To: design team
Subject: kick-off, unmanned research aircraft

We fly atmospheric surveys for research institutes and build our own field equipment. Chartered crewed aircraft are too dear for long flights over ice. We need a fixed-wing unmanned aircraft that takes off from a runway on its own wheels and carries the institutes' instruments. We will build 12 a year.

**Payload.** The standard instrument box is 368 x 483 x 381 mm, weighs up to 45 kg and draws 2 kW at 28 V. Four more instruments hang under the wing: 15.9 kg at each inner station and 13.6 kg at each outer one. They sample air, so neither exhaust nor propeller may disturb it first.

**Flight.** Take-off mass is limited to 295 kg by our permit. The empty mass allowance is 209 kg. We want 8 hours in the air with at least 15 kg of payload, and speeds up to 45 m/s. The wheels must stand a sink of 2.1 m/s at full mass.

**Link.** The satellite terminal is chosen: 290 mm across, 185 mm high, 6.5 kg, with a clear view of the sky.

**Handling.** The hangar door is 7.5 m wide. For shipping, the whole aircraft goes into one 20-foot container, 5.9 m long inside. Two people must rig it outdoors with hand tools.

**Environment.** It works from -20 to 45 °C and stands outside in rain and snow.

**Safety.** Ground crew must be able to stop the engine and all drives from outside. A single broken stop wire must not take away the flight controls.

**Cost.** Aim for EUR 180,000 an aircraft with all bought units, and EUR 50,000 for all tooling.

Our shop machines, welds, prints, cuts, forms and bonds. Regular suppliers cover castings, laminates, mouldings, extrusions, forgings, springs, circuit boards and surface treatment.

# The design

**What 295 kg asks of the structure**

I start with 4.0 m² of wing. At 45 m/s it stalls at 0.5 x 1.225 x 45² x 4.0 x 1.45 = 7.2 kN, which is 2.5 g at full mass. That is the flight case. On the ground, a 2.1 m/s sink brings 0.5 x 295 x 2.1² = 650 J. With a springy main gear I estimate 4.4 g, or 12.7 kN on the main wheels, to be confirmed by a drop test.

**Clean air puts the engine behind**

An engine in the nose would be simple, but its propeller would stir the samplers' air, and it would take the best place for the satellite dish. So the engine pushes from behind the wing, and two booms carry the tail past the propeller. The instruments hang at 1,010 and 1,643 mm from the centreline, ahead of exhaust and propeller. The weight at the back has to be balanced, so the two 10.2 kg batteries go far forward on a tray in the nose.

**A wing that parts at the booms**

A span of 6.6 m passes the hangar door but not the container. A one-piece wing is therefore out, and each outer wing plugs into a centre section that ends at the boom.

Lift is 7.2 kN / 6.6 m = 1.1 kN/m. At the plug-in face, 616 mm from the centre, it bends the spar with 1.1 x 2.68² / 2 = 3.95 kN m. A 7075-T6 tube of 70 x 3 mm has a section modulus of 10,100 mm³ and sees about 390 MPa, against a yield of about 480. A 60 x 3 tube would see 540. I ignore the relief from the wing's own weight. Beyond 1,800 mm the wall steps down to 1.5 mm.

The spar slides into two turned bushes, and a 25 mm pin further aft stops rotation. One M8 bolt holds each wing, and its leads unplug at the root.

**Sheet instead of moulded shells**

Carbon sandwich would be lighter. It needs a mould for every shell and many hours of laying up, and the tooling aim does not allow that for 12 aircraft a year. The wing is bonded 0.6 mm 6061-T6 sheet over ribs. A tapered wing would make every rib different, so the chord stays at 607 mm throughout and all skins are laser-cut and rolled to one section. Plain ribs are plywood; ribs with hinges or hard points are 10 mm aluminium. PVC foam stiffens the upper skin between the inner ribs. The price is mass, which I return to below.

**A nose that radio passes through**

The dish needs a non-metallic cover. Two 3 mm polycarbonate shells are formed over simple tools. Polycarbonate shrinks more than aluminium: over the 880 mm row of sill screws, 45 x 10⁻⁶ x 880 x 40 K = 1.6 mm. The lower shell therefore has 7 mm holes for M5 screws. Around the engine the upper covers are PPSU, for the heat.

**Booms stiff enough to keep the tail honest**

Full elevator at 45 m/s gives about 530 N on the tail (1,240 Pa x 0.53 m² x 0.8). Each boom, 55 x 2 mm in 7075-T6, takes half over 1.84 m: 114 MPa, but 65 mm of bend. Stiffness decides here, and a 45 mm tube would have only 53 per cent of it. The fittings that join boom, fin and tailplane are printed in PA12, since so few would not repay a mould.

**Wheels on one spring**

Sprung legs with dampers on both sides would mean many machined parts. One bent bar of 7075-T6, 80 x 20 mm, does the work. In the 4.4 g landing each wheel pushes 6.4 kN at 340 mm from its support, which gives about 420 MPa at the locating pits. The bar has no hole through it there, and it rolls on crowned blocks as it bends. The nose leg slides 30 mm against a spring and damper.

**Engine and reduction**

The engine is a liquid-cooled 45 kW rotary that turns at 8,000 rpm. A 940 mm propeller on its shaft would have tips at 394 m/s, faster than sound. The engine maker's 2:1 spur gearbox brings them to 197 m/s; it carries 120 N m, and the propeller takes 106. Rubber mounts with through bolts keep hold of the engine even if the rubber fails.

**Drives for the control surfaces**

Each surface has one bought servo on a removable hatch. Arm and horn are both 45 mm, so the ratio stays 1:1 through the travel. Taking the moment as air pressure x length x chord² x 0.2 to 0.35, an aileron needs about 6 N m at 45 m/s and the elevator 4.5, against 8 rated. A flap needs 10 N m at 35 m/s, against 16 rated; at 45 m/s it would need about 17, so flaps are limited to 35 m/s.

**Fuel, power and the stop button**

With a lift-to-drag ratio of 10 and the payload running, I expect 17.5 kW at the shaft: 289 N x 35 m/s / 0.75 = 13.5 kW for the propeller and 4 kW for the alternator. Eight hours at 0.38 kg/kWh burn 53 kg. A 76-litre bladder holds 55 kg. It lies under the wing, near the centre of gravity, so the balance moves little as it empties.

The alternator's regulator gives 150 A at 28 V. The payload takes 72 A and the board feeding everything else peaks at 37 A.

The outside button opens two separate loops, and the drives lose power only when both are open. A third and a fourth contact cut the engine's two ignitions directly, each in a loop of its own, since on a shared loop one broken wire would stop the engine.

Leads run along the fuselage walls and inside the booms. They part under the deck, at the wing roots and under the stub wings.

**Assembly and service**

Belly, frames and sides are bonded in one jig. Then come the nose gear, fuel cell, centre wing, main gear, engine and equipment; tail and outer wings are built aside. Ten screws free the nose dome, and the payload lifts out upward. Ten more free the deck, which opens the fuel cell, wing bolts and lead couplers.

**Check against the brief**

The model below still lacks two changes called for here: a lighter structure and deeper tail skids. Both hold up its release.

- Instrument box, 45 kg: it fits with about 60 mm to spare under the dome, and the tray holds, with about 180 MPa at 4.4 g against a yield of about 275 for 6061-T6; the 2 mm belly sheet under its feet, which then takes about 490 N at each, is to be worked out and tested, and needs doublers if it yields. With a dry tank it moves the balance well forward, to about 15 per cent of the chord; whether the elevator can still flare there has to be worked out before it is tested in flight.
- Payload power, 2 kW: met on ratings, 109 A of 150 A in all. What the alternator gives at cruise revs is to be tested, and so is the throttled engine, when the batteries add at most 30 A.
- Wing stations, 15.9 and 13.6 kg: met for strength; at 4.4 g an inner store pulls with 690 N, of which the rail's rear M5 screw takes about 570 N and could bear over 6 kN. Missed for all four at full weight: they come to 59 kg and want 12 kg in the bay, which leaves about 1 kg for fuel (295 - 223 - 59 - 12). At 209 kg empty it would be about 13 kg ((295 - 209) / 1.2 - 59), so this waits for the mass saving below.
- Undisturbed air: met by the layout. The stores hang about 0.85 m ahead of the propeller, the inner ones 0.54 m outside its disc, and the exhaust leaves behind them.
- Take-off mass, 295 kg: kept by loading. Fuel, box and wing stores share what is left and cannot all be full.
- Empty mass, 209 kg: missed. I estimate 223 kg, the price of metal. Body sheets, frames and tail must give up 14 kg; what their strength and the balance allow has to be worked out, and laminate for the rest would cost tooling.
- Eight hours with 15 kg: 17 kg remains with full fuel. Cruise takes 53 of the 55 kg, so climb and reserve have to be worked out. Endurance to be tested.
- Speed, 45 m/s: the spar holds at 390 of 480 MPa; flutter of the control surfaces, which have no balance weights, has to be worked out before the speed itself is flown.
- Sink, 2.1 m/s: in a flat landing the bar holds by calculation, at 420 of 480 MPa, drop test to come; missed with the tail skids down, where the propeller would strike.
- Satellite terminal: fits under the dome, 185 mm high in about 255; reception to be tested.
- Hangar: met, 6.6 m through a 7.5 m door.
- Container: met, 4.3 m long of 5.9, about 1.32 m wide and 1.24 m high with the wings off. These are 3.24 m long with their spars and stand on edge beside it, in an inside width of about 2.35 m.
- Rigging by two people: to be tested.
- Cold, heat, rain and snow: to be tested.
- Outside stop: met, one button cuts ignition, fuel pumps and servos.
- Single broken stop wire: met for the flight controls. The ignition loops bypass the board so that the button works without it. Each of the engine's two ignitions has its own loop through button and key, so that one break leaves the other firing. That takes four contacts in the button, two in the key switch and a controller that feeds the two ignitions separately. How the engine pulls on one ignition is to be tested.
- Cost: not costed. Bought units, tooling and the shop hours for 12 a year have to be priced against EUR 180,000 and EUR 50,000 before release. Rolled sheet, one wing section, formed covers and printed fittings serve it.

Weak spots remain. Fuel and wing stores need a fifth of their weight in the bay. With full wing stores the aircraft can come to rest on its tail skids. In that attitude the propeller clears the ground by about 40 mm with the gear unsprung. A landing at full sink springs gear and tyres by about 100 mm (2 x 650 J / 12.7 kN), and 70 mm uses up that clearance, so the aircraft must touch down flatter. Deeper skids must keep the propeller clear at full sink and let the aircraft drop back onto its nose wheel. How deep, with the booms' bend, has to be worked out; it costs nose-up angle at take-off. Braking from 20 m/s heats each disc by about 220 K, so the brakes wait until then.

design.py (build123d, millimetres) builds the pieces and their assembly, and ends with product, the parts list, where each made piece names the folder of its shop programs. Its other words: bodies: what moves as one, the first standing still; joins: how the copies of a body hold; joints: a tree, each at 0 in the pose drawn; stops: copies that meet at the end of a range; loops: pins that close a linkage; couples: gears, screws, belts and cables; rolls: how it runs on the floor; springs: their two ends; cables: drawn only; order: each copy with the way it comes from, and how far; show: about six seconds of the product at work; along: threaded on before the wire is fixed; carries: the load of its use; yearly: how many are made in a year; spec: the ratings, loads, sizes and flows of such a product; drives: what moves each axis; tools: tool points with their payload; balances: it walks, flies, swims or balances; unit: two parts of one bought reducer or screw. Part 1 of 5:

FILE: design.py
"""Fixed-wing research aircraft. Airframe frame: x to port, y aft from the nose, z up."""

import functools
import math
from bisect import bisect
from collections import defaultdict
from itertools import accumulate

from build123d import *

# Rated loads: 295 kg at 2.5 g in flight, which is where the wing stalls at top speed, and a landing at a sink of 2.1 m/s, which gives 4.4 g.
# Loading: 223 kg empty, balanced at 31 % of the chord. Fuel (55 kg), bay (45 kg) and pylons (59 kg) share the 72 kg that are left.
# Fuel and stores want a fifth of their weight in the bay, which keeps the balance ahead of 33 %; with the booms' bending the neutral point is at 42 % at 35 m/s and 40 % at 45 m/s.


def sin(degrees):
    return math.sin(math.radians(degrees))


def cos(degrees):
    return math.cos(math.radians(degrees))


def tan(degrees):
    return math.tan(math.radians(degrees))


PITCH = {3: 0.5, 4: 0.7, 5: 0.8, 6: 1, 8: 1.25, 10: 1.5, 12: 1.75, 14: 2, 36: 1.5}
CORE = {3: 2.5, 4: 3.3, 5: 4.2, 6: 5, 8: 6.8, 10: 8.5}
CLEAR = {3: 3.4, 4: 4.5, 5: 5.5, 6: 6.6, 8: 9, 10: 11}
FLAT, BOND = 2, 0.1  # between two bends of a skin; the epoxy under it
CABLE_BUSH, LOOM_BUSH, FILLER_BUSH = (13, 16, 10), (26, 32, 10), (56, 62, 6)  # bore, outside, length
PIN_SEAT = 5.97  # for 6 m6 pins in aluminium

# Nose: s runs aft along the dome's seam
NOSE_Z, SEAM_RISE, NOSE_LENGTH = 607, 8.5, 1500
SHELL, DRAFT, LIP, SEAM_GAP = 3, 1.5, 14, 0.19
GASKET, FOAM = 1.4, 2  # the seam, and the foam that is squeezed into it
NOSE_PLAN = [(0, 0), (30, 84), (110, 174), (280, 272), (560, 325), (850, 308), (1100, 270), (1330, 242), (1560, 234)]  # s, half width
DOME_ROWS = [(0, 0, 2.3, LIP), (30, 168, 2.4, LIP), (110, 232, 2.4, LIP), (280, 264, 2.4, LIP), (560, 260, 2.4, LIP), (850, 202, 2.4, LIP), (1100, 122, 2.7, LIP), (1220, 84, 3.3, LIP), (1400, 45, 6, 6), (1560, 26, 10, 0)]  # s, height over the lip, fullness, lip
CHIN_ROWS = [(0, 0, 0, 0, 4, 0), (30, 36, 28, 62, 24, 0), (110, 110, 86, 128, 50, 0.05), (280, 206, 160, 200, 42, 0.62), (460, 244, 194, 230, 16, 1), (850, 254, 126, 230, 12, 1), (1100, 254, 94, 230, 12, 1), (1560, 254, 84, 230, 12, 1)]  # s, depth and bulb depth under the lip, half width of the keel, chine, how far the keel has come out
SILL_AT, SILL_RISE = (510, 458), 18  # the seam that climbs the flat side
SILL_WIDE, SILL_HIGH, SILL_FROM, SILL_TO = 25, 12, -29, 1010
SILL_SCREWS, SILL_SCREW_X, SILL_HOLE = [95 + 220 * k for k in range(5)], 209, 7  # wide holes let the chin grow
CHIN_OPENING, CHIN_CORNER = (522, 195, 1520), 30  # from, half width, to
DOME_SCREWS, DOME_SCREW_H = (120, 400, 680, 950, 1210), 7.5
HOOP_BELOW, HOOP_ABOVE, HOOP_WIDE, HOOP_NOSE, HOOP_END, CHIN_LIP = 8, 12, 18, 6, 1250, 12
SHELF_SCREWS, SHELF_T = (330, 740), 4
INSERTS = {4: 8, 5: 10}  # thread: length

# Body
SIDE_X, SKIN, BELLY_Z, SIDE_TOP = 230, 2, 384, 812
IN_X, FLOOR_Z = SIDE_X - SKIN, BELLY_Z + SKIN
BELLY_FLANGE, BELLY_R, KNEE_Y, BOW_RISE, BOW_LENGTH, BOW_FLANGE, BOW_TONGUE = 30, 6, 700, 6, 290, 20, 55
BOW_FRAME_T, BOW_FRAME_TOP, BOW_SHOULDER = 4, 34, BOW_FLANGE + 0.5  # it stands where the bow's flanges begin, and reaches over them
BOW_SEAL = (8, 20)  # thick, high: foam on that frame's back, whose top the chin squeezes
FIRE_Y, FIRE_T, COVER_Y, SHIELD_T = 2234, 20, 2240, 0.5
FIRE_FACE = FIRE_Y + FIRE_T + SHIELD_T
DECK_SKIRT, DECK_R, DECK_SLOPE, DECK_CROWN = 17, 24, 2, 500
DECK_SCREWS, DECK_SCREW_Z = [1540 + 165 * k for k in range(5)], 821
GPS_Y, WHIP_Y = 1660, 1790
NOSE_FRAMES, NOSE_FRAME_T, TRAY_Z, FRAME_LOOM = (706, 905), 10, 495, (190, 450)
BAY_FRAME_Y, BAY_FRAME_T = 1499, 4  # closed below the looms, it parts the tank from the electrics
BEARER_T, BEARER_TOP = 6, 829
BEAM_T, BEAM_TOP, BEAM_OFFSET, BEAM_SCREW_Z = 20, 425, 55, 403
GEAR_BLOCK = (56, 2 * BEAM_OFFSET - BEAM_T - 0.3, 20)  # between the beams, over each end of the arch's flat
CLEAT, CLEAT_HOLES = (40, 5, 70), (26, 22)  # leg, wall, length; from the corner, and from the middle
TANK_FLOOR_T, FLOOR_RIBS, FLOOR_RIB_T, PEEP_HOLES = 6, (1615, 2172), 9, [(x, y) for x in (-190, 190) for y in (1550, 1740, 1980, 2130)]
LINER, TANK_BACK, TANK_BACK_T, TENON, TENON_PITCH = (3, 274), 2180, 6, 60, 140  # the plywood box round the fuel cell: thick, high
TANK_X, TANK_FRONT = IN_X - BEARER_T - LINER[0], BAY_FRAME_Y + BAY_FRAME_T + LINER[0]
TANK, TANK_WALL, TANK_R = (2 * TANK_X, TANK_BACK - TANK_FRONT, 280), 1, 25  # holds 76 litres with room to swell
STRAP_Y, STRAP_T, STRAP_W, STRAP_SCREW_Z, HANGER_X = (1600, 2110), 5, 40, 734, 80
TANK_Z, TANK_Y = BEAM_TOP + TANK_FLOOR_T, (TANK_FRONT + TANK_BACK) / 2
FILLER_AT, FILLER_SQUEEZE, SUMP = (-140, 2036), 0.8, (60, 26)  # across, deep
SUMP_AT = (0, TANK_FRONT + TANK_R + SUMP[0] / 2 - 4)  # at the front of the floor, which is lowest as the aircraft stands
PUMP_Y, PUMP_PORT, PUMP_FLANGE, PUMP_PCD, PUMP_TAILS, NUT_PLATE_T = 2030, 76, (110, 5), 96, (20, 16), 10  # its tails and sockets stand so far out each way, and so high
STOP_AT, STOP_TAB, IGNITION_AT = (758, 436), (10, 36, 3), (826, 436)
PANEL_HOLE, STUD_HOLE = 22.5, 12.5  # IEC 60947; for an M12 stem
STARBOARD_PANEL = {"Master switch": (770, 442), "Ground power socket": (840, 442)}
BAY_FAN, BAY_FAN_PITCH, BAY_FANS = (120, 38), 105, [(x, -88) for x in (-70, 70)]  # on the bow
RAIN_FILTER = 20  # under each fan
GRILLE_SLOT, GRILLE_PITCH, VENT_Y, VENT_SLOT, VENT_PITCH, VENTS = 8, 11, 1450, (80, 12), 18, 19  # where the bay's air comes in and goes out
SIDE_LOOM, TRAY_LOOMS, TRAY_LEADS = (1850, 742), [(0, 745), (-42, 770)], {"Bay fan": (18, 662), "Ground power socket": (-40, 840)}
LOOM_WINDOW, LOOM_WINDOWS = (146, 50, 14), [(x, z) for x in (-143, 143) for z in (735, 813)]  # in the bay frame
COUPLER, COUPLER_AT, COUPLER_EAR, COUPLER_PITCH, COUPLER_X = (80, 40, 24), (1765, 816), 32, 12, 150
COUPLER_WAYS = [(0, 0), (1, 0), (2, 0), (0, 1), (1, 1)]  # column, row
TRAY_Y, TRAY_X, TRAY_T, TRAY_FLANGE, TRAY_SCREW_X = (215, 920), 178, 4, 50, 162  # it reaches into the nose, where the batteries balance engine and tail
TRAY_WINDOWS = [((20, 150), (430, 535)), ((-130, -50), (545, 675))]  # for the fans' air, away from the board
BAY, BAY_Y, BAY_FEET, BAY_TRAY_T = (368, 483, 381), 1166, (160, 200), 4

# Wing: s runs aft along the flat underside, h up from it
SPAN, WING_AT, INCIDENCE, WING_SKIN = 6600, (1568, 724), 4, 0.6
WING_ARCS = [(800, 7), FLAT, (100, 18), FLAT, (16, 97), FLAT, (80, 30), FLAT, (210, 20), FLAT, (660, 26)]  # from the underside round the nose
WEDGE, WING_NOSE_R, TAIL_NOSE_R, SURFACE_SKIN, SHROUD = 18, 24, 18, 0.5, 13
EDGE_STRIP = (2, 14.5)  # the wedge that is bonded into each trailing edge: its back and front, from where its flanks would meet
LOWER_SKIN, UPPER_SKIN, NOSE_STRAP, SKIN_CORE = (0, 89), (91, 198), (15, 134), (172, 197)  # the angles through which the section has turned at their edges
RIB_INSET, CORE_T, CORE_LENGTH = WING_SKIN + BOND, 12, 306
SPAR_AT, SPAR_D, SPAR_WALL, CENTRE_D, CENTRE_WALL = (188, 50), 70, 3, 80, 3.5
PIN_AT, PIN_D, PIN_WALL, SOCKET_D, SOCKET_WALL, PIN_SPAN = (372, 36), 25, 2, 32, 2, (560, 1020)
PLUG_IN_PLAY, INNER_BUSH_X = 0.3, 70
SPAR_BUSH, PIN_BUSH = (SPAR_D + PLUG_IN_PLAY, CENTRE_D - 2 * CENTRE_WALL - 2 * BOND, 40), (PIN_D + PLUG_IN_PLAY, SOCKET_D - 2 * SOCKET_WALL - 2 * BOND, 30)  # bore, outside, length
SPAR_ROOT, SPAR_BOLT_X, BOND_PLAY = 60, 130, 0.4
RIB_LOOM, ROOT_WAYS = ((244, 340), (26, 66), 18), (262, 284, 306)  # the window for the leads, and the sockets in it at the wing's root
RIB_NOSE_WINDOW = [(44, 17), (136, 12), (136, 84), (90, 78), (44, 62)]
METAL_WINDOWS = [(36, 17), (146, 8), (146, 88), (102, 83), (40, 62)], [(236, 22), (288, 22), (300, 9), (350, 9), (350, 72), (295, 83), (236, 89)]
SPLICE_X, SPLICE_LAP, SPLICE_COLLAR, SPLICE_BORES, OUTER_WALL = 1800, 100, 4, (58, 62), 1.5  # where the spar's wall steps down
STUB_X, BOOM_X, KEEL_T, RIB_T, HARD_RIB_T, TIP_T = SIDE_X, 610, 12, 9, 10, 12
TAIL_SOCKET, TAIL_COUPLER, STUB_DRAIN = (540, 335), (26, 16, 12), (560, 7)  # x, s; across, high, between its ways; s, across
PANEL_X = (BOOM_X + KEEL_T / 2 + 1, SPAN / 2 - TIP_T)
END_BAY, MID_BAY = 374, 633  # between the ribs that carry hinges
HARD_RIBS = tuple(accumulate((END_BAY, *[MID_BAY] * 3, END_BAY), initial=PANEL_X[1] - HARD_RIB_T / 2 - 2 * END_BAY - 3 * MID_BAY))
PLAIN_RIBS = tuple((a + b) / 2 for a, b in zip(HARD_RIBS[1:], HARD_RIBS[2:]))
CORE_X = [x - (CORE_LENGTH + HARD_RIB_T) / 2 - 0.5 for x in sorted(HARD_RIBS + PLAIN_RIBS)[1:7]]  # as far out as the bare skin would buckle
PYLON_X, FLAP_LUGS, AILERON_LUGS = HARD_RIBS[1:3], HARD_RIBS[:4], HARD_RIBS[3:]
FLAP_HORN, AILERON_HORN, FLAP_DROOP = 2150, 2770, 4
WEB_AHEAD, WEB_T, WEB_FLANGE, LUG_R, LUG_GAP = 46, 1.5, 16, 10, 7
HINGE_D, BUSH_D, BUSH_FLANGE, SURFACE_RIB_T = 8, 10, (15, 1.5), 6
ROD_D, ROD_CHAMFER = HINGE_D - 0.06, 0.4  # ground, so that it runs free in the pressed bushes after anodising
ROD_SCREWS = {"elevator": HARD_RIB_T / 2, "rudder": 8}  # from the rod's end
TIP_SCREWS = ((24, 32), (226, 85), (396, 54))
RAIL, RAIL_S, RAIL_SCREWS, STORE_THREADS = (20, 300, 30), 135, (140, 255), (190, 280)  # wide, long, deep
RIB_THREADS = [RAIL_S + s for s in RAIL_SCREWS]
FAIRING_S, FAIRING_DEEP, FAIRING_SCREWS, PRINT_WALL = 110, 92, (30, 85), 3
FLAP_FAIRING, FLAP_FAIRING_AT = (18, 116, 20), 74  # wide, long, deep; its middle along the flap's underside
PITOT_AT, PITOT_DROP, PITOT_BLOCK = (3020, 328), 6.5, (50, 12)

# Servo, pushrod and hatch: x along the shaft, y toward the hinge, z into the surface
SERVO, SERVO_NOSE, SERVO_SCREWS = (70, 100, 30), 18, [(x, y) for x in (-60, -10) for y in (-8, 72)]
SERVO_SOCKET = (-45, -SERVO_NOSE, 0)
ARM, ARM_X, LINK, EYE, SHOULDER = 45, (2, 8), 150, (20, 9, 30), 10  # eye: across, wide, long
HATCH, HATCH_T, LEDGE_T = ((-86, 28), (-21, 85)), 2, 5
HATCH_SCREWS = [(x, y) for x in (-79, 21) for y in (-10, 74)]
PUSHROD_THREAD, PUSHROD_IN = 20, 12

# Booms and tail
BOOM_Z, BOOM_D, BOOM_WALL, BOOM_Y, BOOM_LOOM_Y = 615, 55, 2, (1625, 4040), 1960
BOOM_NOSE_HOLLOW = (42, 26)
COLLAR_Y, COLLAR_L, COLLAR_R, COLLAR_FLAT, COLLAR_EAR, KEEL_Z, KEEL_BOLT_Z = (1645, 1770, 2100), 20, 33, 39, 12, 653, 666
STRUT_D, STRUT_WALL, STRUT_RISE, STRUT_FEET, STRUT_FLAT, STRUT_FOOT_X, FOOT_T = 14, 1.5, 23, (1868, 1902), 36, 262, 4
BOBBIN = (25, 22, 6)  # across, high, thread: under the payload tray, and at the struts' feet, which give as the wing bends
TAIL_SKIN, TAIL_INNER, TAIL_LEAD = 0.6, 35, (10.8, 70)
TAIL_Y, ELEVATOR_Y, TAIL_LUGS, TAIL_RIBS, ELEVATOR_HORN = 3815, 4185, (-547, 0, 547), (-375, -200, 200, 375), 150
TAIL_X, TAIL_BOLTS, TAIL_LOOM_Y, FIN_LOOM_Y, TAIL_WEB_AHEAD = TAIL_LUGS[-1] + HARD_RIB_T / 2, (3955, 4025), 3990, 3885, WEB_AHEAD + 0.1
FIN_Y, FIN_Z, FIN_SWEEP, FIN_TOP, VENTRAL_Z, VENTRAL_SWEEP = 3803, (650, 1005), 16, 1038, 528, 40
RUDDER_Y, RUDDER_Z, RUDDER_HORN, PLUG, SLEEVE_OD = 4075, (546, 1003), 780, 22, BOOM_D + 7
TAIL_SLEEVE = (12, 2.8, BOOM_X + SLEEVE_OD / 2 + 1 - TAIL_X)  # across, wall, length: the tailplane's screws clamp metal, not nylon
SKID, SKID_Y, SKID_SCREWS, SKID_SEAT, SKID_SUNK = (16, 8, 22), (3945, 4085), (3965, 4025), 4, 9  # wide, deep at its nose and at its heel

# Landing gear
STANCE_ANGLE, MAIN_Y, TRACK, MAIN_TYRE, NOSE_TYRE, NOSE_Y = 3, 1875, 1060, (216, 72), (180, 66), 828
AXLE_Z = MAIN_TYRE[0] / 2
NOSE_AXLE_Z = AXLE_Z + (NOSE_TYRE[0] / 2 - AXLE_Z + (MAIN_Y - NOSE_Y) * sin(STANCE_ANGLE)) / cos(STANCE_ANGLE)
ARCH_W, ARCH_T, ARCH_FLAT, ARCH_R, ARCH_END = 80, 20, 205, 230, 76
ARCH_X = ARCH_FLAT + ARCH_R + ARCH_T / 2
SADDLE, SADDLE_X = (30, 136, 42), 190
RADIUS_BLOCK = (5, 80, 6.1)  # between belly and arch, over each saddle: thick, radius of its crown, hole for the pin
ARCH_DROP = RADIUS_BLOCK[0]
ARCH_Z = BELLY_Z - ARCH_DROP
ARCH_COVER, ARCH_COVER_PLAY = (70, 136, 52), 14  # wide, long, deep; the arch bows down 11 in the hardest landing
ARCH_PIN, ARCH_PIT = (6, 30, 6), (9, 7, 1.3)  # across, long, into the arch; across, deep, set outward, since the arch's top shortens as it springs
SADDLE_PAD = 5  # rubber of 6, which holds the arch up to its radius block and gives as it springs
RIM_D, RIM_FLANGE, RIM_W, RIM_T, RIM_BORE, HUB_DISH, HUB_PCD, RIM_PCD = 100.8, 120, 54, 5, 42, 86, 73, 62  # the bead seat is that of an ETRTO 4-inch rim
BEAD_D = RIM_D - 2.5  # the tyres are stretched onto their hubs
HUB_HOLE, VALVE_D, VALVE_SLOT = 20, 8, (10, 6)  # the slot is that wide, and ends so far beyond the wheel's middle
WHEEL_BEARING = (20, 47, 14)  # 6204
SEAT_PRESS = 0.025  # N7, which holds in warm aluminium
WHEEL_RINGS = (-RIM_W / 2, RIM_W / 2 - WHEEL_BEARING[2])
DISC_D, DISC_T, DISC_BORE, DISC_AT, BRACKET_T, CALIPER_SCREWS = 100, 6, 44, -46, 4, [(62, z) for z in (-20, 20)]
CALIPER, CALIPER_JAW = (38, 76), 7  # from and to its distance from the axle; its jaw on the wheel's side
AXLE_FOOT, AXLE_PCD = ARCH_X + BRACKET_T - TRACK / 2, 44
LEG_D, LEG_TOP, LEG_PIN_Z, STROKE, SLEEVE_D, SLEEVE_PCD, DOUBLER_T = 25, 505, 460, 30, 42, 60, 10
DOUBLER_W, DOUBLER_LAP, DOUBLER_SCREWS = 104, 4, [(x, y + NOSE_FRAME_T / 2) for x in (-40, 40) for y in NOSE_FRAMES]
LEG_BUSH, LEG_WIPER = (28, 20), (33, 5)  # outside, length
LEG_SPRING = {"wire": 6, "outer": 32, "active_coils": 14, "free_length": 149, "fitted_length": 140}  # 480 N at rest, 2100 N at the bump rubber
SPRING_SEAT, LEG_CAP, BUMP, BUMP_GIVE = (34, 5), (36, 14, 5), (18, 12), 6  # across, high; thread, its length, flange; across, high
DAMPER_D, DAMPER_ROD, DAMPER_COLLAR = 18, 8, (14, 4)
FORK_GAP, FORK_T, FORK_W, FORK_TOP, FORK_CROWN = 80, 10, 36, 138, 32  # the top is a height over the axle
STEER_AT, STEER_COLLAR, LEG_SLOT = 462, (60, 20), 6.2
BRAKE_AT, BRAKE_LEAN, BRAKE_PLATE, BRAKE_PLATE_T = (140, 505), 10, ((-155, 175), (422, 554)), 4
BRAKE_PLATE_SCREWS = [(x, z) for x in (BRAKE_PLATE[0][0] + 8, BRAKE_PLATE[0][1] - 8) for z in (BRAKE_PLATE[1][0] + 16, BRAKE_PLATE[1][1] - 8)]

# Engine and propeller
PROP_Y, PROP_Z, PROP_D, PROP_PITCH, PROP_ANGLE, PROP_HUB, PROP_PCD = 2800, 722, 940, 914, 42, (130, 70), 75
BLADE_ROWS = [(45, 64, 40), (110, 76, 30), (190, 98, 20), (280, 106, 14), (360, 98, 10), (420, 80, 8), (452, 56, 5), (469, 18, 2)]  # radius, chord, thickness
ENGINE_Y, ENGINE_Z, ENGINE, ENGINE_PCD, ENGINE_PILOT, SHAFT_D, KEY = 2592, 614, (200, 246, 230), 130, 80, 30, (8, 7, 40)
PLATE_T, PLATE_ARM, MOUNT_X, MOUNT_SPAN = 12, 50, 140, 240
MOUNT_Z = (ENGINE_Z - MOUNT_SPAN / 2, ENGINE_Z + MOUNT_SPAN / 2)
ISOLATOR, ISOLATOR_PILOT, ISOLATOR_BORE, SNUBBER = (40, 15), 24, 12, (44, 3)  # across, high as drawn up
STARTER_HEX, ROTOR_D, PROP_REGISTER, CRUSH = 24, 25, 52, (110, 6)
MOUNT_BAR, MOUNT_TUBE, MOUNT_INSET, BRACE_ANGLE = (30, 6), (20, 1.5), 26, 24
MOUNT_Y = (FIRE_FACE + MOUNT_BAR[1], ENGINE_Y - ISOLATOR[1] - SNUBBER[1] - MOUNT_BAR[1])
GEARBOX, GEAR_D, GEAR_Z, PINION_HUB, PROP_SHAFT_D, PROP_FLANGE = (160, 62), (71, 142), (24, 54), (44, 14, 64), 40, (96, 16)
ADAPTER, ALTERNATOR, ALTERNATOR_PCD, ALTERNATOR_PILOT = (210, 16), (165, 66), 188, 150
THROTTLE_AT, THROTTLE_SWING, THROTTLE_BOSSES = (50, 2350, ENGINE_Z + 149), 80, ((-45, 2385), (-45, 2425))
EXHAUST_Y, EXHAUST_D, EXHAUST_SCREWS, EXHAUST_GASKET_T = 2520, 36, (-36, 36), 1
SILENCER, SILENCER_AT, STAY_AT, STAY_T, WEDGE_WASHER = (90, 290), (2630, 392), (84, 72), 3, (8.7, 13.5, 2.5)
COWL_ROWS = [(2200, 0, 0, 25), (2240, 0, 0, 25), (2280, 0, 0, 25), (2400, 6, 3, 45), (2500, 19, 9, 72), (2600, 46, 20, 96), (2700, 98, 38, 100), (2740, 126, 48, 90)]  # y, drawn in, drawn down, shoulder
COWL_Z, COWL_END, COWL_SCREWS, COWL_SCREW_Y = 455, 2700, (475, 620, 730, 815), 2247.5
OIL_HOSE = ((2285, 575), (2505, 475))  # where it leaves the port cowl and goes back in
HOSE_SLOT = 9  # so that the cowl comes off with the hose in place
SCOOP_X, SCOOP_Z, SCOOP_END, SCOOP_T, SCOOP_R, SCOOP_SCREWS = 182, 300, 2680, 2, 30, [(x, z) for x in (-193, 193) for z in (402, 438)]
COOLERS = {"Radiator": (0, 235, (25, 210)), "Oil cooler": (235.5, 70, (18, 52))}  # from, long, screws
COOLER_AT, COOLER_LEAN, COOLER_DEEP, COOLER_TANK = (2260, 386), 10, 40, 25  # they roof a wedge in the scoop, so that all its air rises through them into the cowling
COOLER_FAN, COOLER_FAN_AT, COOLER_FAN_FEET = (200, 48), 110, [(x, y) for x in (-168, 168) for y in (-45, 45)]

# Units with a screw in each corner of their foot: long, wide, high
UNITS = {
    "Backup battery": (170, 165, 155), "Autopilot": (140, 64, 46), "Radio": (120, 80, 32), "Transponder": (90, 64, 26),
    "Engine controller": (120, 90, 36), "Regulator": (160, 120, 62), "Payload contactor": (64, 56, 58), "Bus tie": (80, 40, 30),
    "Oil tank": (170, 50, 130), "Coolant tank": (140, 74, 50),
}
UNIT_FOOT, UNIT_EAR = 3, 12
ON_TRAY = [("Backup battery", (85, 315, 90)), ("Backup battery", (-85, 315, 90)), ("Autopilot", (-85, 470, 0)), ("Regulator", (-90, 610, 90)), ("Bus tie", (70, 570, 0)), ("Payload contactor", (-115, 850, 90))]  # x, y, turn
ON_SHELF = [("Radio", (215, 530, 90)), ("Transponder", (-215, 530, 90))]
ON_BAY_FRAME = [("Engine controller", (-115, 620, 0))]  # x, z, turn
ON_FIREWALL = [("Coolant tank", (0, 791, 0)), ("Oil tank", (-193, 610, 90))]
COOLANT_CAP, COOLANT_TAILS = (40, 16), {"fill": (50, -22), "bleed": (15, 27)}  # across, high; to starboard and up from the tank's middle
SATCOM_S, SATCOM_D, SATCOM_PCD = 520, 290, 150
BOARD, BOARD_AT, BOARD_HOLES, BOARD_LIFT = (120, 200, 2), (92, 790), [(x, y) for x in (-55, 55) for y in (-94, 0, 94)], 10
CASE, CASE_WALL, CASE_RAIL, LEAD_SLOT, LID_T = (BOARD[0] + 9, BOARD[1] + 9, 46), 2.5, (5, 10), 10, 3  # the board's case; the rail round its window is so wide and deep
LEAD_SEAL, LID_GAP = (90, 200, 6), 4  # sponge on the case's roof, and what the lid leaves of it
CASE_EARS, CASE_POSTS = ([(u * x, v * (CASE[1] / 2 + out)) for u in (-1, 1) for v in (-1, 1)] for x, out in ((45, 7), (20, 3)))
MAIN_FUSE, MAIN_FUSE_PEG = (-16.5, -83), 2.4
PLUG_X, PLUG_ROWS = 36, [side * (17 + 13 * k) for side in (-1, 1) for k in range(6)[::side]]
SERVO_PLUGS = ("nose steering", "brake", "throttle", "right rudder", "right flap", "right aileron", "left aileron", "left flap", "left rudder", "elevator")
DRIVE_PLUGS = ("Radiator fan", *SERVO_PLUGS, "Fuel pump")
OTHER_PLUGS = ("Satellite antenna", "Radio", "Transponder", "Autopilot", "Bay fan", "Pitot tube", "first stop loop", "Payload contactor", "second stop loop", None, "Standby pump", "Engine controller")
PLUGS = {name: (side * PLUG_X, y) for side, names in ((1, DRIVE_PLUGS), (-1, OTHER_PLUGS)) for name, y in zip(names, PLUG_ROWS) if name}
PLUGS.update({"Master switch": (-4, -88), "Bus tie": (-4, -72), "servo commands": (PLUG_X, 0)})
THICK_LEADS = {"Master switch": 10, "Bus tie": 10, "Radiator fan": 8, "servo commands": 7}  # the others are 5 at most
BRAKE_WAY, FIRE_LOOM, FIRE_GLAND = (190, 1740, 408), (115, 785), (48, 10)
GLAND_HOLES = {5: (10, 10), 10: (-7, -7), 8: (-9, 10)}  # diameter: outward and up from the gland's middle

STANCE = Pos(0, MAIN_Y, AXLE_Z) * Rot(STANCE_ANGLE, 0, 0) * Pos(0, -MAIN_Y, -AXLE_Z)
SEAM = Pos(0, 0, NOSE_Z) * Rot(SEAM_RISE, 0, 0)
SILL = Pos(0, *SILL_AT) * Rot(SILL_RISE, 0, 0)
SILL_IN_NOSE = SEAM.inverse() * SILL
WING = Pos(0, *WING_AT) * Rot(-INCIDENCE, 0, 0)
BOW = Pos(0, KNEE_Y, BELLY_Z) * Rot(-BOW_RISE, 0, 0)
COOLER = Pos(0, *COOLER_AT) * Rot(-COOLER_LEAN, 0, 0)
X, Y, Z = Vector(1, 0, 0), Vector(0, 1, 0), Vector(0, 0, 1)
ADD, CUT, KEEP = Mode.ADD, Mode.SUBTRACT, Mode.INTERSECT
FOOTED = (Align.CENTER, Align.CENTER, Align.MIN)
SIDES = {"left": 1, "right": -1}


# ---------------------------------------------------------------- features

def point(place, *at):
    return (place * Pos(*at)).position


def way(place, along):
    return point(place, *along) - place.position


def facing(at, along):
    """A place at a point, with its z along a direction."""
    return Location(Plane(Vector(at), z_dir=Vector(along)))


def circle_of(count, across, first=45):
    return [(across / 2 * cos(first + 360 * k / count), across / 2 * sin(first + 360 * k / count)) for k in range(count)]


def block(x, y, z, mode=ADD, place=Location()):
    """A block between two values on each axis."""
    with Locations(place * Pos(sum(x) / 2, sum(y) / 2, sum(z) / 2)):
        Box(abs(x[1] - x[0]), abs(y[1] - y[0]), abs(z[1] - z[0]), mode=mode)


def boss(at, along, d, length, mode=ADD):
    with Locations(facing(at, along)):
        Cylinder(d / 2, length, align=FOOTED, mode=mode)


def hole(at, along, d, depth):
    boss(at, along, d, depth, CUT)


def drilled(at, along, d, depth):
    """A blind hole with the drill's point."""
    hole(at, along, d, depth)
    with Locations(facing(Vector(at) + Vector(along).normalized() * depth, along)):
        Cone(d / 2, 0, d / 2 / tan(59), align=FOOTED, mode=CUT)


def tapped(at, along, m, depth):
    """A blind thread, with its core hole three pitches deeper."""
    hole(at, along, m, depth)
    drilled(at, along, CORE[m], depth + 3 * PITCH[m])


def circles(points, d, mode=CUT):
    with Locations(*points):
        Circle(d / 2, mode=mode)


def window(u, v, radius, mode=CUT):
    with Locations((sum(u) / 2, sum(v) / 2)):
        RectangleRounded(abs(u[1] - u[0]), abs(v[1] - v[0]), radius, mode=mode)


def polygon(points, radius=0):
    face = Face(Wire.make_polygon([Vector(*p) for p in points]))
    return face.fillet_2d(radius, face.vertices()) if radius else face


def turned(profile, mode=ADD):
    """Revolves a list of (diameter, z) about z."""
    revolve(Plane.XZ * polygon([(d / 2, z) for d, z in profile]), Axis.Z, mode=mode)


def contour(start, heading, steps, inset=0):
    """Edges of a path of flats (length) and clockwise arcs (outer radius, degrees), moved inward by inset."""
    ahead = X.rotate(Axis.Z, heading)
    here, edges = Vector(*start) + ahead.rotate(Axis.Z, -90) * inset, []
    for step in steps:
        if isinstance(step, tuple):
            spoke = ahead.rotate(Axis.Z, 90) * (step[0] - inset)
            edges.append(Edge.make_three_point_arc(here, *(here - spoke + spoke.rotate(Axis.Z, -step[1] * f) for f in (0.5, 1))))
            ahead = ahead.rotate(Axis.Z, -step[1])
        else:
            edges.append(Edge.make_line(here, here + ahead * step))
        here = edges[-1] @ 1
    return edges


def stretch(path, begin, end):
    """The part of a path between two angles through which it has turned."""
    (start, heading, steps), angle, before, kept = path, 0, [], []
    for step in steps:
        if isinstance(step, tuple):
            enters, leaves = (min(max(a - angle, 0), step[1]) for a in (begin, end))
            before += [(step[0], enters)] * (enters > 0)
            kept += [(step[0], leaves - enters)] * (leaves > enters)
            angle += step[1]
        elif angle <= end:
            (before if angle < begin else kept).append(step)
    return contour(start, heading, before)[-1] @ 1 if before else start, heading - begin, kept


def strip(path, thickness, inset=0):
    """The section of a sheet whose outside follows a path."""
    outer, inner = contour(*path, inset), contour(*path, inset + thickness)
    return Face(Wire([*outer, Edge.make_line(outer[-1] @ 1, inner[-1] @ 1), *inner, Edge.make_line(inner[0] @ 0, outer[0] @ 0)]))


def room(path, inset=0, through=()):
    """What a path encloses, closed through further points."""
    edges = contour(*path, inset)
    corners = [edges[-1] @ 1, *(Vector(*p) for p in through), edges[0] @ 0]
    return Face(Wire([*edges, *(Edge.make_line(a, b) for a, b in zip(corners, corners[1:]))]))


def channel(half, high, radius):
    """The path of a U that stands on v = 0."""
    return (half, high), -90, [high - radius, (radius, 90), 2 * (half - radius), (radius, 90), high - radius]


# ---------------------------------------------------------------- lofted shells

def between(rows, at, scale=lambda v: v):
    """The row at a station, on smooth curves through the given rows."""
    knots = [scale(r[0]) for r in rows]
    k = min(max(bisect(knots, scale(at)) - 1, 0), len(rows) - 2)
    step = knots[k + 1] - knots[k]
    t = (scale(at) - knots[k]) / step

    def slope(j, i):
        rates = [(rows[n + 1][i] - rows[n][i]) / (knots[n + 1] - knots[n]) for n in (j - 1, j) if 0 <= n < len(rows) - 1]
        return 0 if 0 in rates else sum(rates) / len(rates)

    return [(1 + 2 * t) * (1 - t) ** 2 * rows[k][i] + t * (1 - t) ** 2 * step * slope(k, i) + t * t * (3 - 2 * t) * rows[k + 1][i] + t * t * (t - 1) * step * slope(k + 1, i) for i in range(1, len(rows[0]))]


def spread(fine, count, keen=0):
    """Points along a chain of points, at even steps or, the keener, the closer where it turns."""
    steps = [math.dist(a, b) for a, b in zip(fine, fine[1:])]
    ways = [math.atan2(b[1] - a[1], b[0] - a[0]) for a, b in zip(fine, fine[1:])]
    run = [0, *accumulate(step + keen * sum(steps) * abs(b - a) for step, a, b in zip(steps, ways, ways[1:] + ways[-1:]))]
    spots = [(min(bisect(run, s := run[-1] * k / (count - 1)), len(fine) - 1), s) for k in range(count)]
    return [tuple(a + (b - a) * (s - run[i - 1]) / (run[i] - run[i - 1]) for a, b in zip(fine[i - 1], fine[i])) for i, s in spots]


def blend(a, b, reach):
    """The larger of two values, rounded where they are within reach of each other."""
    return max(a, b) + max(reach - abs(a - b), 0) ** 2 / (4 * reach)


def hull(rings, joints, wall, nose=True):
    """A solid lofted through open rings of points, clockwise seen along y, that are split into curves at the joints. With a wall: the room inside."""
    wires = []
    for i, ring in enumerate(rings):
        before, after, points = rings[max(i - 1, 0)], rings[min(i + 1, len(rings) - 1)], []
        for j, p in enumerate(ring):
            across = ring[min(j + 1, len(ring) - 1)] - ring[max(j - 1, 0)]
            inward = (after[j] - before[j]).cross(across).normalized()
            if i in (0, len(rings) - 1):
                inward = Y if nose and i == 0 else Vector(inward.X, 0, inward.Z) / (1 - inward.Y ** 2)
            points.append(p + inward * wall)
        cuts = [0, *joints, len(ring) - 1]
        edges = [Edge.make_spline(points[a:b + 1], parameters=list(range(b - a + 1))) if b > a + 1 else Edge.make_line(points[a], points[b]) for a, b in zip(cuts, cuts[1:])]
        wires.append(Wire([*edges, Edge.make_line(points[-1], points[0])]))
    return Solid.make_loft(wires)


def round_the_nose(s):
    return math.sqrt(s * (s + 500))


NOSE_STATIONS = [math.hypot(20 + 46 * k, 250) - 250 for k in range(39)]


def nose_point(s, x, h):
    """A point of a nose ring, h from the seam; the draft draws it in at the sides and back at the tip."""
    tip = max(1 - s / 560, 0) ** 2 * (s < NOSE_STATIONS[-2])
    return Vector(x, s + abs(h) * math.copysign(tan(DRAFT), h) * tip, h)


def dome_ring(s):
    (half,), (high, full, lip) = between(NOSE_PLAN, s, round_the_nose), between(DOME_ROWS, s, round_the_nose)
    lean = tan(DRAFT) * min(half / 200, 1)
    arch = [(abs(cos(a / 2)) ** (2 / full), lip + high * sin(a / 2) ** (2 / min(full, 2.4))) for a in range(180)] + [(0, lip + high)]
    side = spread([(half + lean * LIP, -LIP), (half, 0), *(((half - lean * h) * u, h) for u, h in arch)], 21, 0.35)
    return [nose_point(s, x, h) for x, h in [*((-x, h) for x, h in side), *side[-2::-1]]]


def chin_ring(s):
    (half,), (deep, bulb, keel, chine, grown) = between(NOSE_PLAN, s, round_the_nose), between(CHIN_ROWS, s, round_the_nose)
    sill = -SILL_IN_NOSE.position.Z - (s - SILL_IN_NOSE.position.Y) * tan(SILL_RISE - SEAM_RISE)
    floor, lean = -blend(-deep - CHIN_LIP, -sill, 24), tan(DRAFT) * min(half / 200, 1)

    def bulge(d, reach):
        return (half - lean * d) * max(1 - (max(d - CHIN_LIP, 0) / reach) ** 2.4, 0) ** (1 / 2.4)

    def wide(d):
        flat = min(keel + lean * (floor - d), half - lean * d)
        return (1 - grown) * bulge(d, 1.2 * deep) + grown * blend(bulge(d, bulb), flat, max(min(30, half - lean * d - flat), 0.01))

    side = [(wide(d), d) for d in (-LIP + (floor - chine + LIP) * k / 17 for k in range(18))]
    x, d = side[-1]
    corner = x + (x - wide(d - chine / 20)) * 20
    foot = corner - chine
    side += [((1 - t) ** 2 * x + 2 * t * (1 - t) * corner + t * t * foot, floor - (1 - t) ** 2 * chine) for t in (k / 6 for k in range(1, 7))]
    return [nose_point(s, x, d).rotate(Axis.Y, 180) for x, d in [*((-x, d) for x, d in side), *side[::-1]]]


@functools.cache
def dome_body(wall=0):
    return hull([dome_ring(s) for s in NOSE_STATIONS], (), wall)


@functools.cache
def chin_body(wall=0):
    return hull([chin_ring(s) for s in NOSE_STATIONS], (17, 23, 24, 30), wall)


def rim(s, side, inset, h=0):
    """A point inside the dome's lip, and the lip's outward direction there."""
    a, b, c = (nose_point(t, (half := between(NOSE_PLAN, t, round_the_nose)[0]) - tan(DRAFT) * min(half / 200, 1) * v, v) for t, v in ((s, h), (s + 0.01, h), (s, h + 1)))
    out = (b - a).cross(c - a).normalized()
    p = a - out * inset
    return Vector(side * p.X, p.Y, p.Z), Vector(side * out.X, out.Y, out.Z)


DOME_SEATS = [rim(s, side, -0.08, DOME_SCREW_H) for s in DOME_SCREWS for side in (1, -1)]
SHELF_SEATS = [(rim(s, side, SHELL + HOOP_WIDE / 2 + 1)[0].X, rim(s, side, SHELL + HOOP_WIDE / 2 + 1)[0].Y) for s in SHELF_SCREWS for side in (1, -1)]
DECK_HALF = (SIDE_X - DECK_R + (DECK_R - DECK_CROWN) * sin(DECK_SLOPE)) / cos(DECK_SLOPE)
DECK_PATH = ((-SIDE_X, SIDE_TOP), 90, [DECK_SKIRT, (DECK_R, 90 - DECK_SLOPE), DECK_HALF, (DECK_CROWN, 2 * DECK_SLOPE), DECK_HALF, (DECK_R, 90 - DECK_SLOPE), DECK_SKIRT])
DECK_TOP = (contour(*DECK_PATH)[3] @ 0.5).Y
FILLER_TOP = DECK_TOP - abs(FILLER_AT[0]) * tan(DECK_SLOPE)


def cowl_ring(y):
    narrow, low, r = between(COWL_ROWS, y)
    x = IN_X + SHELL - narrow - r
    z = DECK_TOP - SKIN + SHELL + 0.3 - low - (x + r * sin(DECK_SLOPE)) * tan(DECK_SLOPE) - r * cos(DECK_SLOPE)
    shoulder = [(x + r * sin(a), z + r * cos(a)) for a in (DECK_SLOPE + (90 - DECK_SLOPE) * k / 8 for k in range(9))]
    top = (-LIP, shoulder[0][1] + (shoulder[0][0] + LIP) * tan(DECK_SLOPE))
    return [Vector(u, y, v) for u, v in [top, *shoulder, (x + r, COWL_Z - 30), (-LIP, COWL_Z - 30)]]


@functools.cache
def cowl_body(wall=0):
    return hull([cowl_ring(y) for y in range(2210, 2731, 20)], (1, 9, 10), wall, nose=False)


# ---------------------------------------------------------------- aerofoils

WING_FLAT = -Wire(contour((0, 0), 180, WING_ARCS)).bounding_box().min.X
WING_BACK = contour((WING_FLAT, 0), 180, WING_ARCS)[-1] @ 1
CHORD = WING_BACK.X + WING_BACK.Y / tan(WEDGE)
WING_HINGE = (CHORD - WING_NOSE_R / tan(WEDGE / 2), WING_NOSE_R)
WEB_S = WING_HINGE[0] - WEB_AHEAD


def wing_path(short):
    """The wing's outside, ending on both faces that far short of where they would meet."""
    return (CHORD - short, 0), 180, [CHORD - short - WING_FLAT, *WING_ARCS, WING_BACK.Y / sin(WEDGE) - short]


def surface_path(radius, short):
    """A control surface about its hinge, with its chord along u."""
    flat = radius / tan(WEDGE / 2) - short
    return (radius / sin(WEDGE / 2) - short * cos(WEDGE / 2), -short * sin(WEDGE / 2)), 180 + WEDGE / 2, [flat, (radius, 180 + WEDGE), flat]


def closing(skin):
    """How far short of their point two skins end that close over an edge strip."""
    return (skin + BOND / 2) / tan(WEDGE / 2)


def tail_path(chord):
    """The section of tailplane and fins, from the leading edge at u = 0."""
    half, (r, a) = TAIL_INNER / 2 + TAIL_SKIN, TAIL_LEAD
    cheek = (half - r * sin(a) - FLAT * cos(a)) / (1 - sin(a))
    flat = chord - r * (1 - cos(a)) - FLAT * sin(a) - cheek * cos(a)
    return (chord, -half), 180, [flat, (cheek, 90 - a), FLAT, (r, 2 * a), FLAT, (cheek, 90 - a), flat]


def fin_prism(section, sweep, z=FIN_Z[0], y=FIN_Y):
    """A tail section drawn out along a swept leading edge that passes through y, z."""
    lead = Z.rotate(Axis.X, -sweep)
    return Solid.extrude(Plane(Vector(0, y, z) - lead * 400, x_dir=Y.rotate(Axis.X, -sweep), z_dir=lead) * section, lead * 1000)


def servo_place(hinge, inner):
    """The servo of a hinge at (s, h), lying on a hatch whose inner face is at h = inner. The horn's middle is at x = 0."""
    h = inner + SERVO[2] / 2
    return Pos(-sum(ARM_X) / 2, hinge[0] - math.sqrt(LINK ** 2 - (hinge[1] - h) ** 2), h)


WING_SERVO = servo_place(WING_HINGE, WING_SKIN)
TAIL_SERVO = servo_place((0, 0), -TAIL_INNER / 2)
RUDDER_HINGE = Location(Plane((0, RUDDER_Y, 0), x_dir=Z, z_dir=-X))
UPRIGHT_SERVO = Location(Plane((0, 0, 0), x_dir=Z, z_dir=-Y))
STEER_BACK = NOSE_FRAMES[1] - SERVO[2] / 2 - NOSE_Y
STEER_ANGLE = math.degrees(math.asin(STEER_BACK / LINK))
STEER_SERVO = Pos(LINK * cos(STEER_ANGLE), NOSE_Y + STEER_BACK, STEER_AT) * UPRIGHT_SERVO
BRAKE_SERVO = Pos(BRAKE_AT[0], BAY_FRAME_Y - BRAKE_PLATE_T - SERVO[2] / 2, BRAKE_AT[1]) * UPRIGHT_SERVO
BRAKE_PISTON = BRAKE_SERVO * Pos(sum(ARM_X) / 2, LINK - ARM * sin(BRAKE_LEAN), ARM * cos(BRAKE_LEAN))
MASTER_FEET = [(x, y) for x in (-22, 22) for y in (70, 130)]
MASTER_DROP = ARM * cos(BRAKE_LEAN) + SERVO[2] / 2


def unit_holes(name, at=(0, 0, 0)):
    long, wide, _ = UNITS[name]
    corners = [Vector(u * (long + UNIT_EAR) / 2, v * (wide - UNIT_EAR) / 2).rotate(Axis.Z, at[2]) for u in (-1, 1) for v in (-1, 1)]
    return [(at[0] + p.X, at[1] + p.Y) for p in corners]


def holes_of(units):
    return [p for name, at in units for p in unit_holes(name, at)]


FIREWALL_SCREWS = [(-x, z) for x, z in holes_of(ON_FIREWALL)]  # its units are laid out with x to starboard


def hatch_opening(servo):
    block((HATCH[0][0] - 0.5, HATCH[0][1] + 0.5), (HATCH[1][0] - 0.5, HATCH[1][1] + 0.5), (-SERVO[2], 0), CUT, servo)


# ---------------------------------------------------------------- fuselage

def make_dome():
    with BuildPart() as dome:
        add(dome_body())
        block((-400, 400), (-50, NOSE_LENGTH), (GASKET / 2, 400), KEEP)
        add(dome_body(SHELL), mode=CUT)
        for at, out in DOME_SEATS:
            hole(at + out * 2, -out, CLEAR[4], SHELL + 4)
    return dome.part


def make_chin():
    with BuildPart() as chin:
        add(chin_body())
        block((-400, 400), (-50, NOSE_LENGTH), (-400, -GASKET / 2), KEEP)
        add(chin_body(SHELL), mode=CUT)
        with BuildSketch():
            window((-CHIN_OPENING[1], CHIN_OPENING[1]), (CHIN_OPENING[0], CHIN_OPENING[2] + CHIN_CORNER), CHIN_CORNER, ADD)
        extrude(amount=-400, mode=CUT)
        with BuildSketch(Plane(SILL_IN_NOSE).offset(-5)):
            circles([(x * SILL_SCREW_X, s) for s in SILL_SCREWS for x in (-1, 1)], SILL_HOLE, ADD)
        extrude(amount=SHELL + 10, mode=CUT)
    return chin.part


def rim_band(insets, end, h):
    """A band round the nose, between two distances from the outside of the dome's lip."""
    stations = [s for s in NOSE_STATIONS if s < end - 25] + [end]
    outer, inner = (Edge.make_spline([Vector(p.X, p.Y) for p in (rim(s, side, inset, h)[0] for side in (1, -1) for s in stations[::-side])]) for inset in insets)
    band = Face(Wire([outer, Edge.make_line(outer @ 1, inner @ 1), inner, Edge.make_line(inner @ 0, outer @ 0)]))
    return band if band.normal_at().Z > 0 else -band


def make_seam_hoop():  # of the shells' plastic, so that all three grow alike
    with BuildPart() as hoop:
        with BuildSketch(Plane.XY.offset(-HOOP_BELOW)):
            add(rim_band((SHELL + SEAM_GAP, SHELL + HOOP_WIDE), HOOP_END, HOOP_ABOVE))
            Rectangle(100, 2 * HOOP_NOSE, mode=CUT)
        extrude(amount=HOOP_BELOW + HOOP_ABOVE)
        for at, out in DOME_SEATS:
            hole(at, -out, 5, 2 * HOOP_WIDE)
        for x, s in SHELF_SEATS:
            hole((x, s, -HOOP_BELOW), Z, 6, HOOP_BELOW + HOOP_ABOVE)
    return hoop.part


def make_dome_gasket():
    with BuildPart() as gasket:
        extrude(rim_band((0.3, SHELL - 0.2), NOSE_LENGTH - 1, 0), FOAM)
    return gasket.part


def make_antenna_shelf():
    corners = [rim(s, side, SHELL + 2.5, LIP)[0] for side in (1, -1) for s in (SHELF_SCREWS[0] - 25, SHELF_SCREWS[0] + 20, SATCOM_S, SHELF_SCREWS[1] - 20, SHELF_SCREWS[1] + 25)[::side]]
    with BuildPart() as shelf:
        with BuildSketch():
            add(polygon([(p.X, p.Y) for p in corners]))
            circles(SHELF_SEATS, CLEAR[5])
            circles([(x, SATCOM_S + y) for x, y in circle_of(4, SATCOM_PCD)], CLEAR[5])
            circles(holes_of(ON_SHELF), 4)
            for x in (-1, 1):
                window((x * 20, x * 220), (665, 735), 20)
                window((x * 20, x * 210), (335, 400), 20)
        extrude(amount=SHELF_T)
    return shelf.part


def make_side(fittings, studs=()):
    flange = point(BOW, 0, -BOW_LENGTH + 40, BELLY_R)
    tip, step, top = (flange.Y, SILL_AT[1] + (flange.Y - SILL_AT[0]) * tan(SILL_RISE)), NOSE_LENGTH + 1, (SIDE_TOP - NOSE_Z - (NOSE_LENGTH + 1) * sin(SEAM_RISE)) / cos(SEAM_RISE)
    low = point(SEAM, 0, step, SILL_IN_NOSE.position.Z + (step - SILL_IN_NOSE.position.Y) * tan(SILL_RISE - SEAM_RISE))
    with BuildPart() as side:
        with BuildSketch(Plane.YZ):
            add(polygon([(flange.Y, flange.Z), (KNEE_Y, BELLY_Z + BELLY_R), (COVER_Y, BELLY_Z + BELLY_R), (COVER_Y, SIDE_TOP), (point(SEAM, 0, step, top).Y, SIDE_TOP), (low.Y, low.Z), tip]))
            spar_holes()
            circles([(MAIN_Y + y * BEAM_OFFSET, BEAM_SCREW_Z) for y in (-1, 1)], CLEAR[8])
            circles([(FIRE_Y - CLEAT_HOLES[0], MOUNT_Z[0] + z * CLEAT_HOLES[1]) for z in (-1, 1)], CLEAR[5])
            circles(fittings, PANEL_HOLE)
            for stud in studs:
                circles([stud], STUD_HOLE)
        extrude(amount=SKIN)
    return side.part


def spar_holes():
    for at, d in ((SPAR_AT, CENTRE_D), (PIN_AT, SOCKET_D)):
        circles([tuple(point(WING, 0, *at))[1:]], d + BOND_PLAY)
    circles([SIDE_LOOM], LOOM_BUSH[1])

def make_belly():
    with BuildPart() as belly:
        with BuildSketch(Plane.XZ.offset(-COVER_Y)):
            add(strip(channel(IN_X, BELLY_FLANGE, BELLY_R), SKIN))
        extrude(amount=COVER_Y - KNEE_Y)
        hole((0, NOSE_Y, 0), Z, SLEEVE_D - 3, SKIN)
        for x, y in DOUBLER_SCREWS:
            hole((x, y, 0), Z, CLEAR[5], SKIN)
        for y in (MAIN_Y - BEAM_OFFSET, MAIN_Y + BEAM_OFFSET):
            hole((-SIDE_X, y, BEAM_SCREW_Z - BELLY_Z), X, CLEAR[8], 2 * SIDE_X)
            for x, m in ((-SADDLE_X, 8), (0, 5), (SADDLE_X, 8)):
                hole((x, y, 0), Z, CLEAR[m], SKIN)
        for x in (-1, 1):
            hole((x * BRAKE_WAY[0], BRAKE_WAY[1], 0), Z, CABLE_BUSH[1], SKIN)  # for the brake hoses
            hole((x * SADDLE_X, MAIN_Y, 0), Z, CLEAR[6], SKIN)
            for y in (-1, 1):
                hole((x * BAY_FEET[0], BAY_Y + y * BAY_FEET[1], 0), Z, CLEAR[6], SKIN)
        hole((*SUMP_AT, 0), Z, 22, SKIN)
        with BuildSketch():
            with Locations((0, VENT_Y)), GridLocations(VENT_PITCH, 0, VENTS, 1):
                SlotOverall(*VENT_SLOT, rotation=90)
        extrude(amount=SKIN, mode=CUT)
    return belly.part


BAY_FAN_SCREWS = circle_of(4, BAY_FAN_PITCH * math.sqrt(2))


def make_bow():
    with BuildPart() as bow:
        with BuildSketch(Plane.XZ.offset(2.5)):
            add(strip(channel(IN_X, BOW_FLANGE, BELLY_R), SKIN))
        extrude(amount=BOW_LENGTH - 2.5)
        for x in (-1, 1):
            block((x * (IN_X - BELLY_R - SKIN), x * SIDE_X), (-BOW_LENGTH, -BOW_LENGTH + BOW_TONGUE), (0, BOW_FLANGE), CUT)
        with BuildSketch():
            for x, y in BAY_FANS:
                circles([(x + u, y + v) for u, v in BAY_FAN_SCREWS], CLEAR[4], ADD)
                for u in range(-4 * GRILLE_PITCH, 5 * GRILLE_PITCH, GRILLE_PITCH):
                    with Locations((x + u, y)):
                        SlotOverall(math.sqrt((BAY_FAN[0] - 4) ** 2 - 4 * u * u), GRILLE_SLOT, rotation=90)
        extrude(amount=SKIN, mode=CUT)
    return bow.part


def make_bow_frame():  # it shuts the gap between bow and chin against rain and snow
    half = IN_X - BOND
    with BuildPart() as frame:
        with BuildSketch(Plane.XZ):
            add(room(channel(half, BOW_FRAME_TOP, BELLY_R), SKIN))
            with Locations((0, BOW_FRAME_TOP)):
                Rectangle(2 * half, BOW_FRAME_TOP - BOW_SHOULDER, align=(Align.CENTER, Align.MAX))
        extrude(amount=BOW_FRAME_T / 2, both=True)
    return frame.part


def frame_outline(top=None, inset=0):
    """The inside of the body, up to a height or to the deck."""
    x, lip = IN_X - inset, IN_X - SKIN - inset
    corner = [(x, BELLY_Z + BELLY_FLANGE + 0.5), (lip, BELLY_Z + BELLY_FLANGE + 0.5), (lip, BELLY_Z + BELLY_R), (IN_X - BELLY_R - inset, FLOOR_Z + inset)]
    low = [*corner, *((-u, v) for u, v in corner[::-1])]
    return polygon([(-x, top), (x, top), *low]) if top else room(DECK_PATH, SKIN + inset, low)


def make_nose_frame():
    with BuildPart() as frame:
        with BuildSketch(Plane.XZ):
            add(frame_outline(TRAY_Z))
            window((-200, -60), (408, 468), 15)
            window((-DOUBLER_W / 2 - 1, DOUBLER_W / 2 + 1), (BELLY_Z - 10, FLOOR_Z + DOUBLER_T), 0.5)
            circles([FRAME_LOOM], LOOM_BUSH[1])
            circles([(p.X, p.Z) for p in (point(STEER_SERVO, x, y, 0) for x, y in SERVO_SCREWS)], CLEAR[4])
        extrude(amount=-NOSE_FRAME_T)
        for x in (-TRAY_SCREW_X, TRAY_SCREW_X):
            tapped((x, NOSE_FRAME_T / 2, TRAY_Z), -Z, 5, 12)
        for x in {x for x, _ in DOUBLER_SCREWS}:
            tapped((x, NOSE_FRAME_T / 2, FLOOR_Z + DOUBLER_T), Z, 5, 15)
    return frame.part


def make_bay_frame():
    (x0, x1), (z0, z1) = BRAKE_PLATE
    with BuildPart() as frame:
        with BuildSketch(Plane.XZ):
            add(frame_outline())
            with Locations(*LOOM_WINDOWS):
                RectangleRounded(*LOOM_WINDOW, mode=CUT)
            window((x0 + 16, x1 - 16), (z0 + 14, z1 - 14), 6)
            circles([(x * BRAKE_WAY[0], BRAKE_WAY[2]) for x in (-1, 1)], CABLE_BUSH[1])
            circles(BRAKE_PLATE_SCREWS + holes_of(ON_BAY_FRAME), 4)
        extrude(amount=-BAY_FRAME_T)
    return frame.part


def make_brake_plate():  # it closes the bay frame's window, and comes off forward with the whole brake drive
    with BuildPart() as plate:
        with BuildSketch(Plane.XZ):
            window(*BRAKE_PLATE, 8, ADD)
            circles([(p.X, p.Z) for p in (point(BRAKE_SERVO, x, y, 0) for x, y in SERVO_SCREWS)] + BRAKE_PLATE_SCREWS, CLEAR[4])
            circles([(p.X, p.Z) for p in (point(BRAKE_PISTON, x, y, 0) for x, y in MASTER_FEET)], 4)
        extrude(amount=BRAKE_PLATE_T)
    return plate.part


def make_gear_beam():
    with BuildPart() as beam:
        with BuildSketch(Plane.XZ):
            add(frame_outline(BEAM_TOP))
            with Locations((0, BELLY_Z + BELLY_FLANGE)):
                Rectangle(2 * SIDE_X, 20, align=(Align.CENTER, Align.MIN), mode=CUT)
            with Locations((0, (FLOOR_Z + BEAM_TOP) / 2)):
                Rectangle(2 * (IN_X - BEARER_T - 1), BEAM_TOP - FLOOR_Z)
            circles([(x, (FLOOR_Z + BEAM_TOP) / 2) for x in range(-140, 141, 40)], 19)
        extrude(amount=BEAM_T / 2, both=True)
        tapped((0, 0, FLOOR_Z), Z, 5, 12)
        for x in (-1, 1):
            tapped((x * SADDLE_X, 0, FLOOR_Z), Z, 8, 20)
            tapped((x * (IN_X - SKIN), 0, BEAM_SCREW_Z), -x * X, 8, 20)
    return beam.part


def make_gear_block():
    with BuildPart() as pad:
        with BuildSketch():
            RectangleRounded(*GEAR_BLOCK[:2], 4)
            Circle(PIN_SEAT / 2, mode=CUT)
        extrude(amount=GEAR_BLOCK[2])
    return pad.part


CLEATS = [(IN_X, MOUNT_Z[0]), (IN_X - BEARER_T, MOUNT_Z[1])]  # the corner of each: on the side, and on the wing bearer


def make_fire_frame():  # two cross beams take the engine mount's loads to the cleats
    (low, high), beam = MOUNT_Z, 11
    with BuildPart() as frame:
        with BuildSketch(Plane.XZ):
            add(frame_outline())
            window((-182, 182), (FLOOR_Z + 12, low - beam), 12)
            half = [(162, low + beam), (162, 530), (213, 530), (213, 690), (162, 690), (162, high - beam)]
            add(polygon([*half, *((-x, z) for x, z in half[::-1])], 10), mode=CUT)
            window((-68, 68), (high + beam, 844), 12)
            for x in (-1, 1):
                window((x * 84, x * 182), (high + beam, 838), 12)
            circles([(x * MOUNT_X, z) for x in (-1, 1) for z in MOUNT_Z], 8)
            circles(SCOOP_SCREWS + [(u * (x - CLEAT_HOLES[0]), z + v * CLEAT_HOLES[1]) for x, z in CLEATS for u in (-1, 1) for v in (-1, 1)], 5)
            circles(FIREWALL_SCREWS, 4)
        extrude(amount=-FIRE_T)
        for x in (-1, 1):
            for z in COWL_SCREWS:
                tapped((x * IN_X, COWL_SCREW_Y - FIRE_Y, z), -x * X, 4, 9)
    return frame.part


def make_frame_cleat():
    leg, wall, length = CLEAT
    with BuildPart() as cleat:
        with BuildSketch():
            add(polygon([(0, 0), (leg, 0), (leg, wall), (wall, wall), (wall, leg), (0, leg)]))
        extrude(amount=length / 2, both=True)
        for z in (-CLEAT_HOLES[1], CLEAT_HOLES[1]):
            hole((CLEAT_HOLES[0], 0, z), Y, CLEAR[5], wall)
            hole((0, CLEAT_HOLES[0], z), X, CLEAR[5], wall)
    return cleat.part


def make_fire_shield():
    with BuildPart() as shield:
        with BuildSketch(Plane.XZ):
            add(frame_outline(inset=2))
            circles([(x * MOUNT_X, z) for x in (-1, 1) for z in MOUNT_Z], CLEAR[8])
            circles(SCOOP_SCREWS + FIREWALL_SCREWS, CLEAR[5])
            circles([(x * FIRE_LOOM[0], FIRE_LOOM[1]) for x in (-1, 1)], FIRE_GLAND[0])
        extrude(amount=-SHIELD_T)
    return shield.part


def make_wing_bearer():
    front, low = BAY_FRAME_Y + BAY_FRAME_T, BELLY_Z + BELLY_FLANGE + 0.5
    with BuildPart() as bearer:
        with BuildSketch(Plane.YZ):
            add(polygon([(front, BEARER_TOP), (front, 700), (1620, 690), (MAIN_Y - 85, low), (MAIN_Y + 85, low), (2090, 690), (FIRE_Y, 696), (FIRE_Y, BEARER_TOP)]))
            add(polygon([(1670, 680), (MAIN_Y - 62, 450), (MAIN_Y + 62, 450), (2040, 680)], 20), mode=CUT)
            for y in ((1525, 1700), (1985, 2180)):
                window(y, (745, 802), 15)
            spar_holes()
            circles([(y, DECK_SCREW_Z) for y in DECK_SCREWS] + [(COUPLER_AT[0] + y * COUPLER_EAR, COUPLER_AT[1]) for y in (-1, 1)], 4)
            circles([(y, STRAP_SCREW_Z) for y in STRAP_Y] + [(FIRE_Y - CLEAT_HOLES[0], MOUNT_Z[1] + z * CLEAT_HOLES[1]) for z in (-1, 1)], 5)
        extrude(amount=BEARER_T)
    return bearer.part


def make_sill():
    with BuildPart() as sill:
        block((-SILL_WIDE / 2, SILL_WIDE / 2), (SILL_FROM, SILL_TO), (-SILL_HIGH, 0))
        for s in SILL_SCREWS:
            hole((SILL_SCREW_X - IN_X + SILL_WIDE / 2, s, 0), -Z, 5, SILL_HIGH)
    return sill.part


def make_deck():
    with BuildPart() as deck:
        with BuildSketch(Plane.XZ.offset(-COVER_Y)):
            add(strip(DECK_PATH, SKIN))
        extrude(amount=COVER_Y - BAY_FRAME_Y + 50)
        block((-400, 400), (NOSE_LENGTH + GASKET, 2 * NOSE_LENGTH), (-400, 400), KEEP, SEAM)
        for y in DECK_SCREWS:
            hole((-SIDE_X, y, DECK_SCREW_Z), X, CLEAR[4], 2 * SIDE_X)
        for y in (GPS_Y, WHIP_Y):
            hole((0, y, DECK_TOP), -Z, STUD_HOLE, 2 * SKIN)
        hole((*FILLER_AT, DECK_TOP), -Z, FILLER_BUSH[1], DECK_R)
    return deck.part
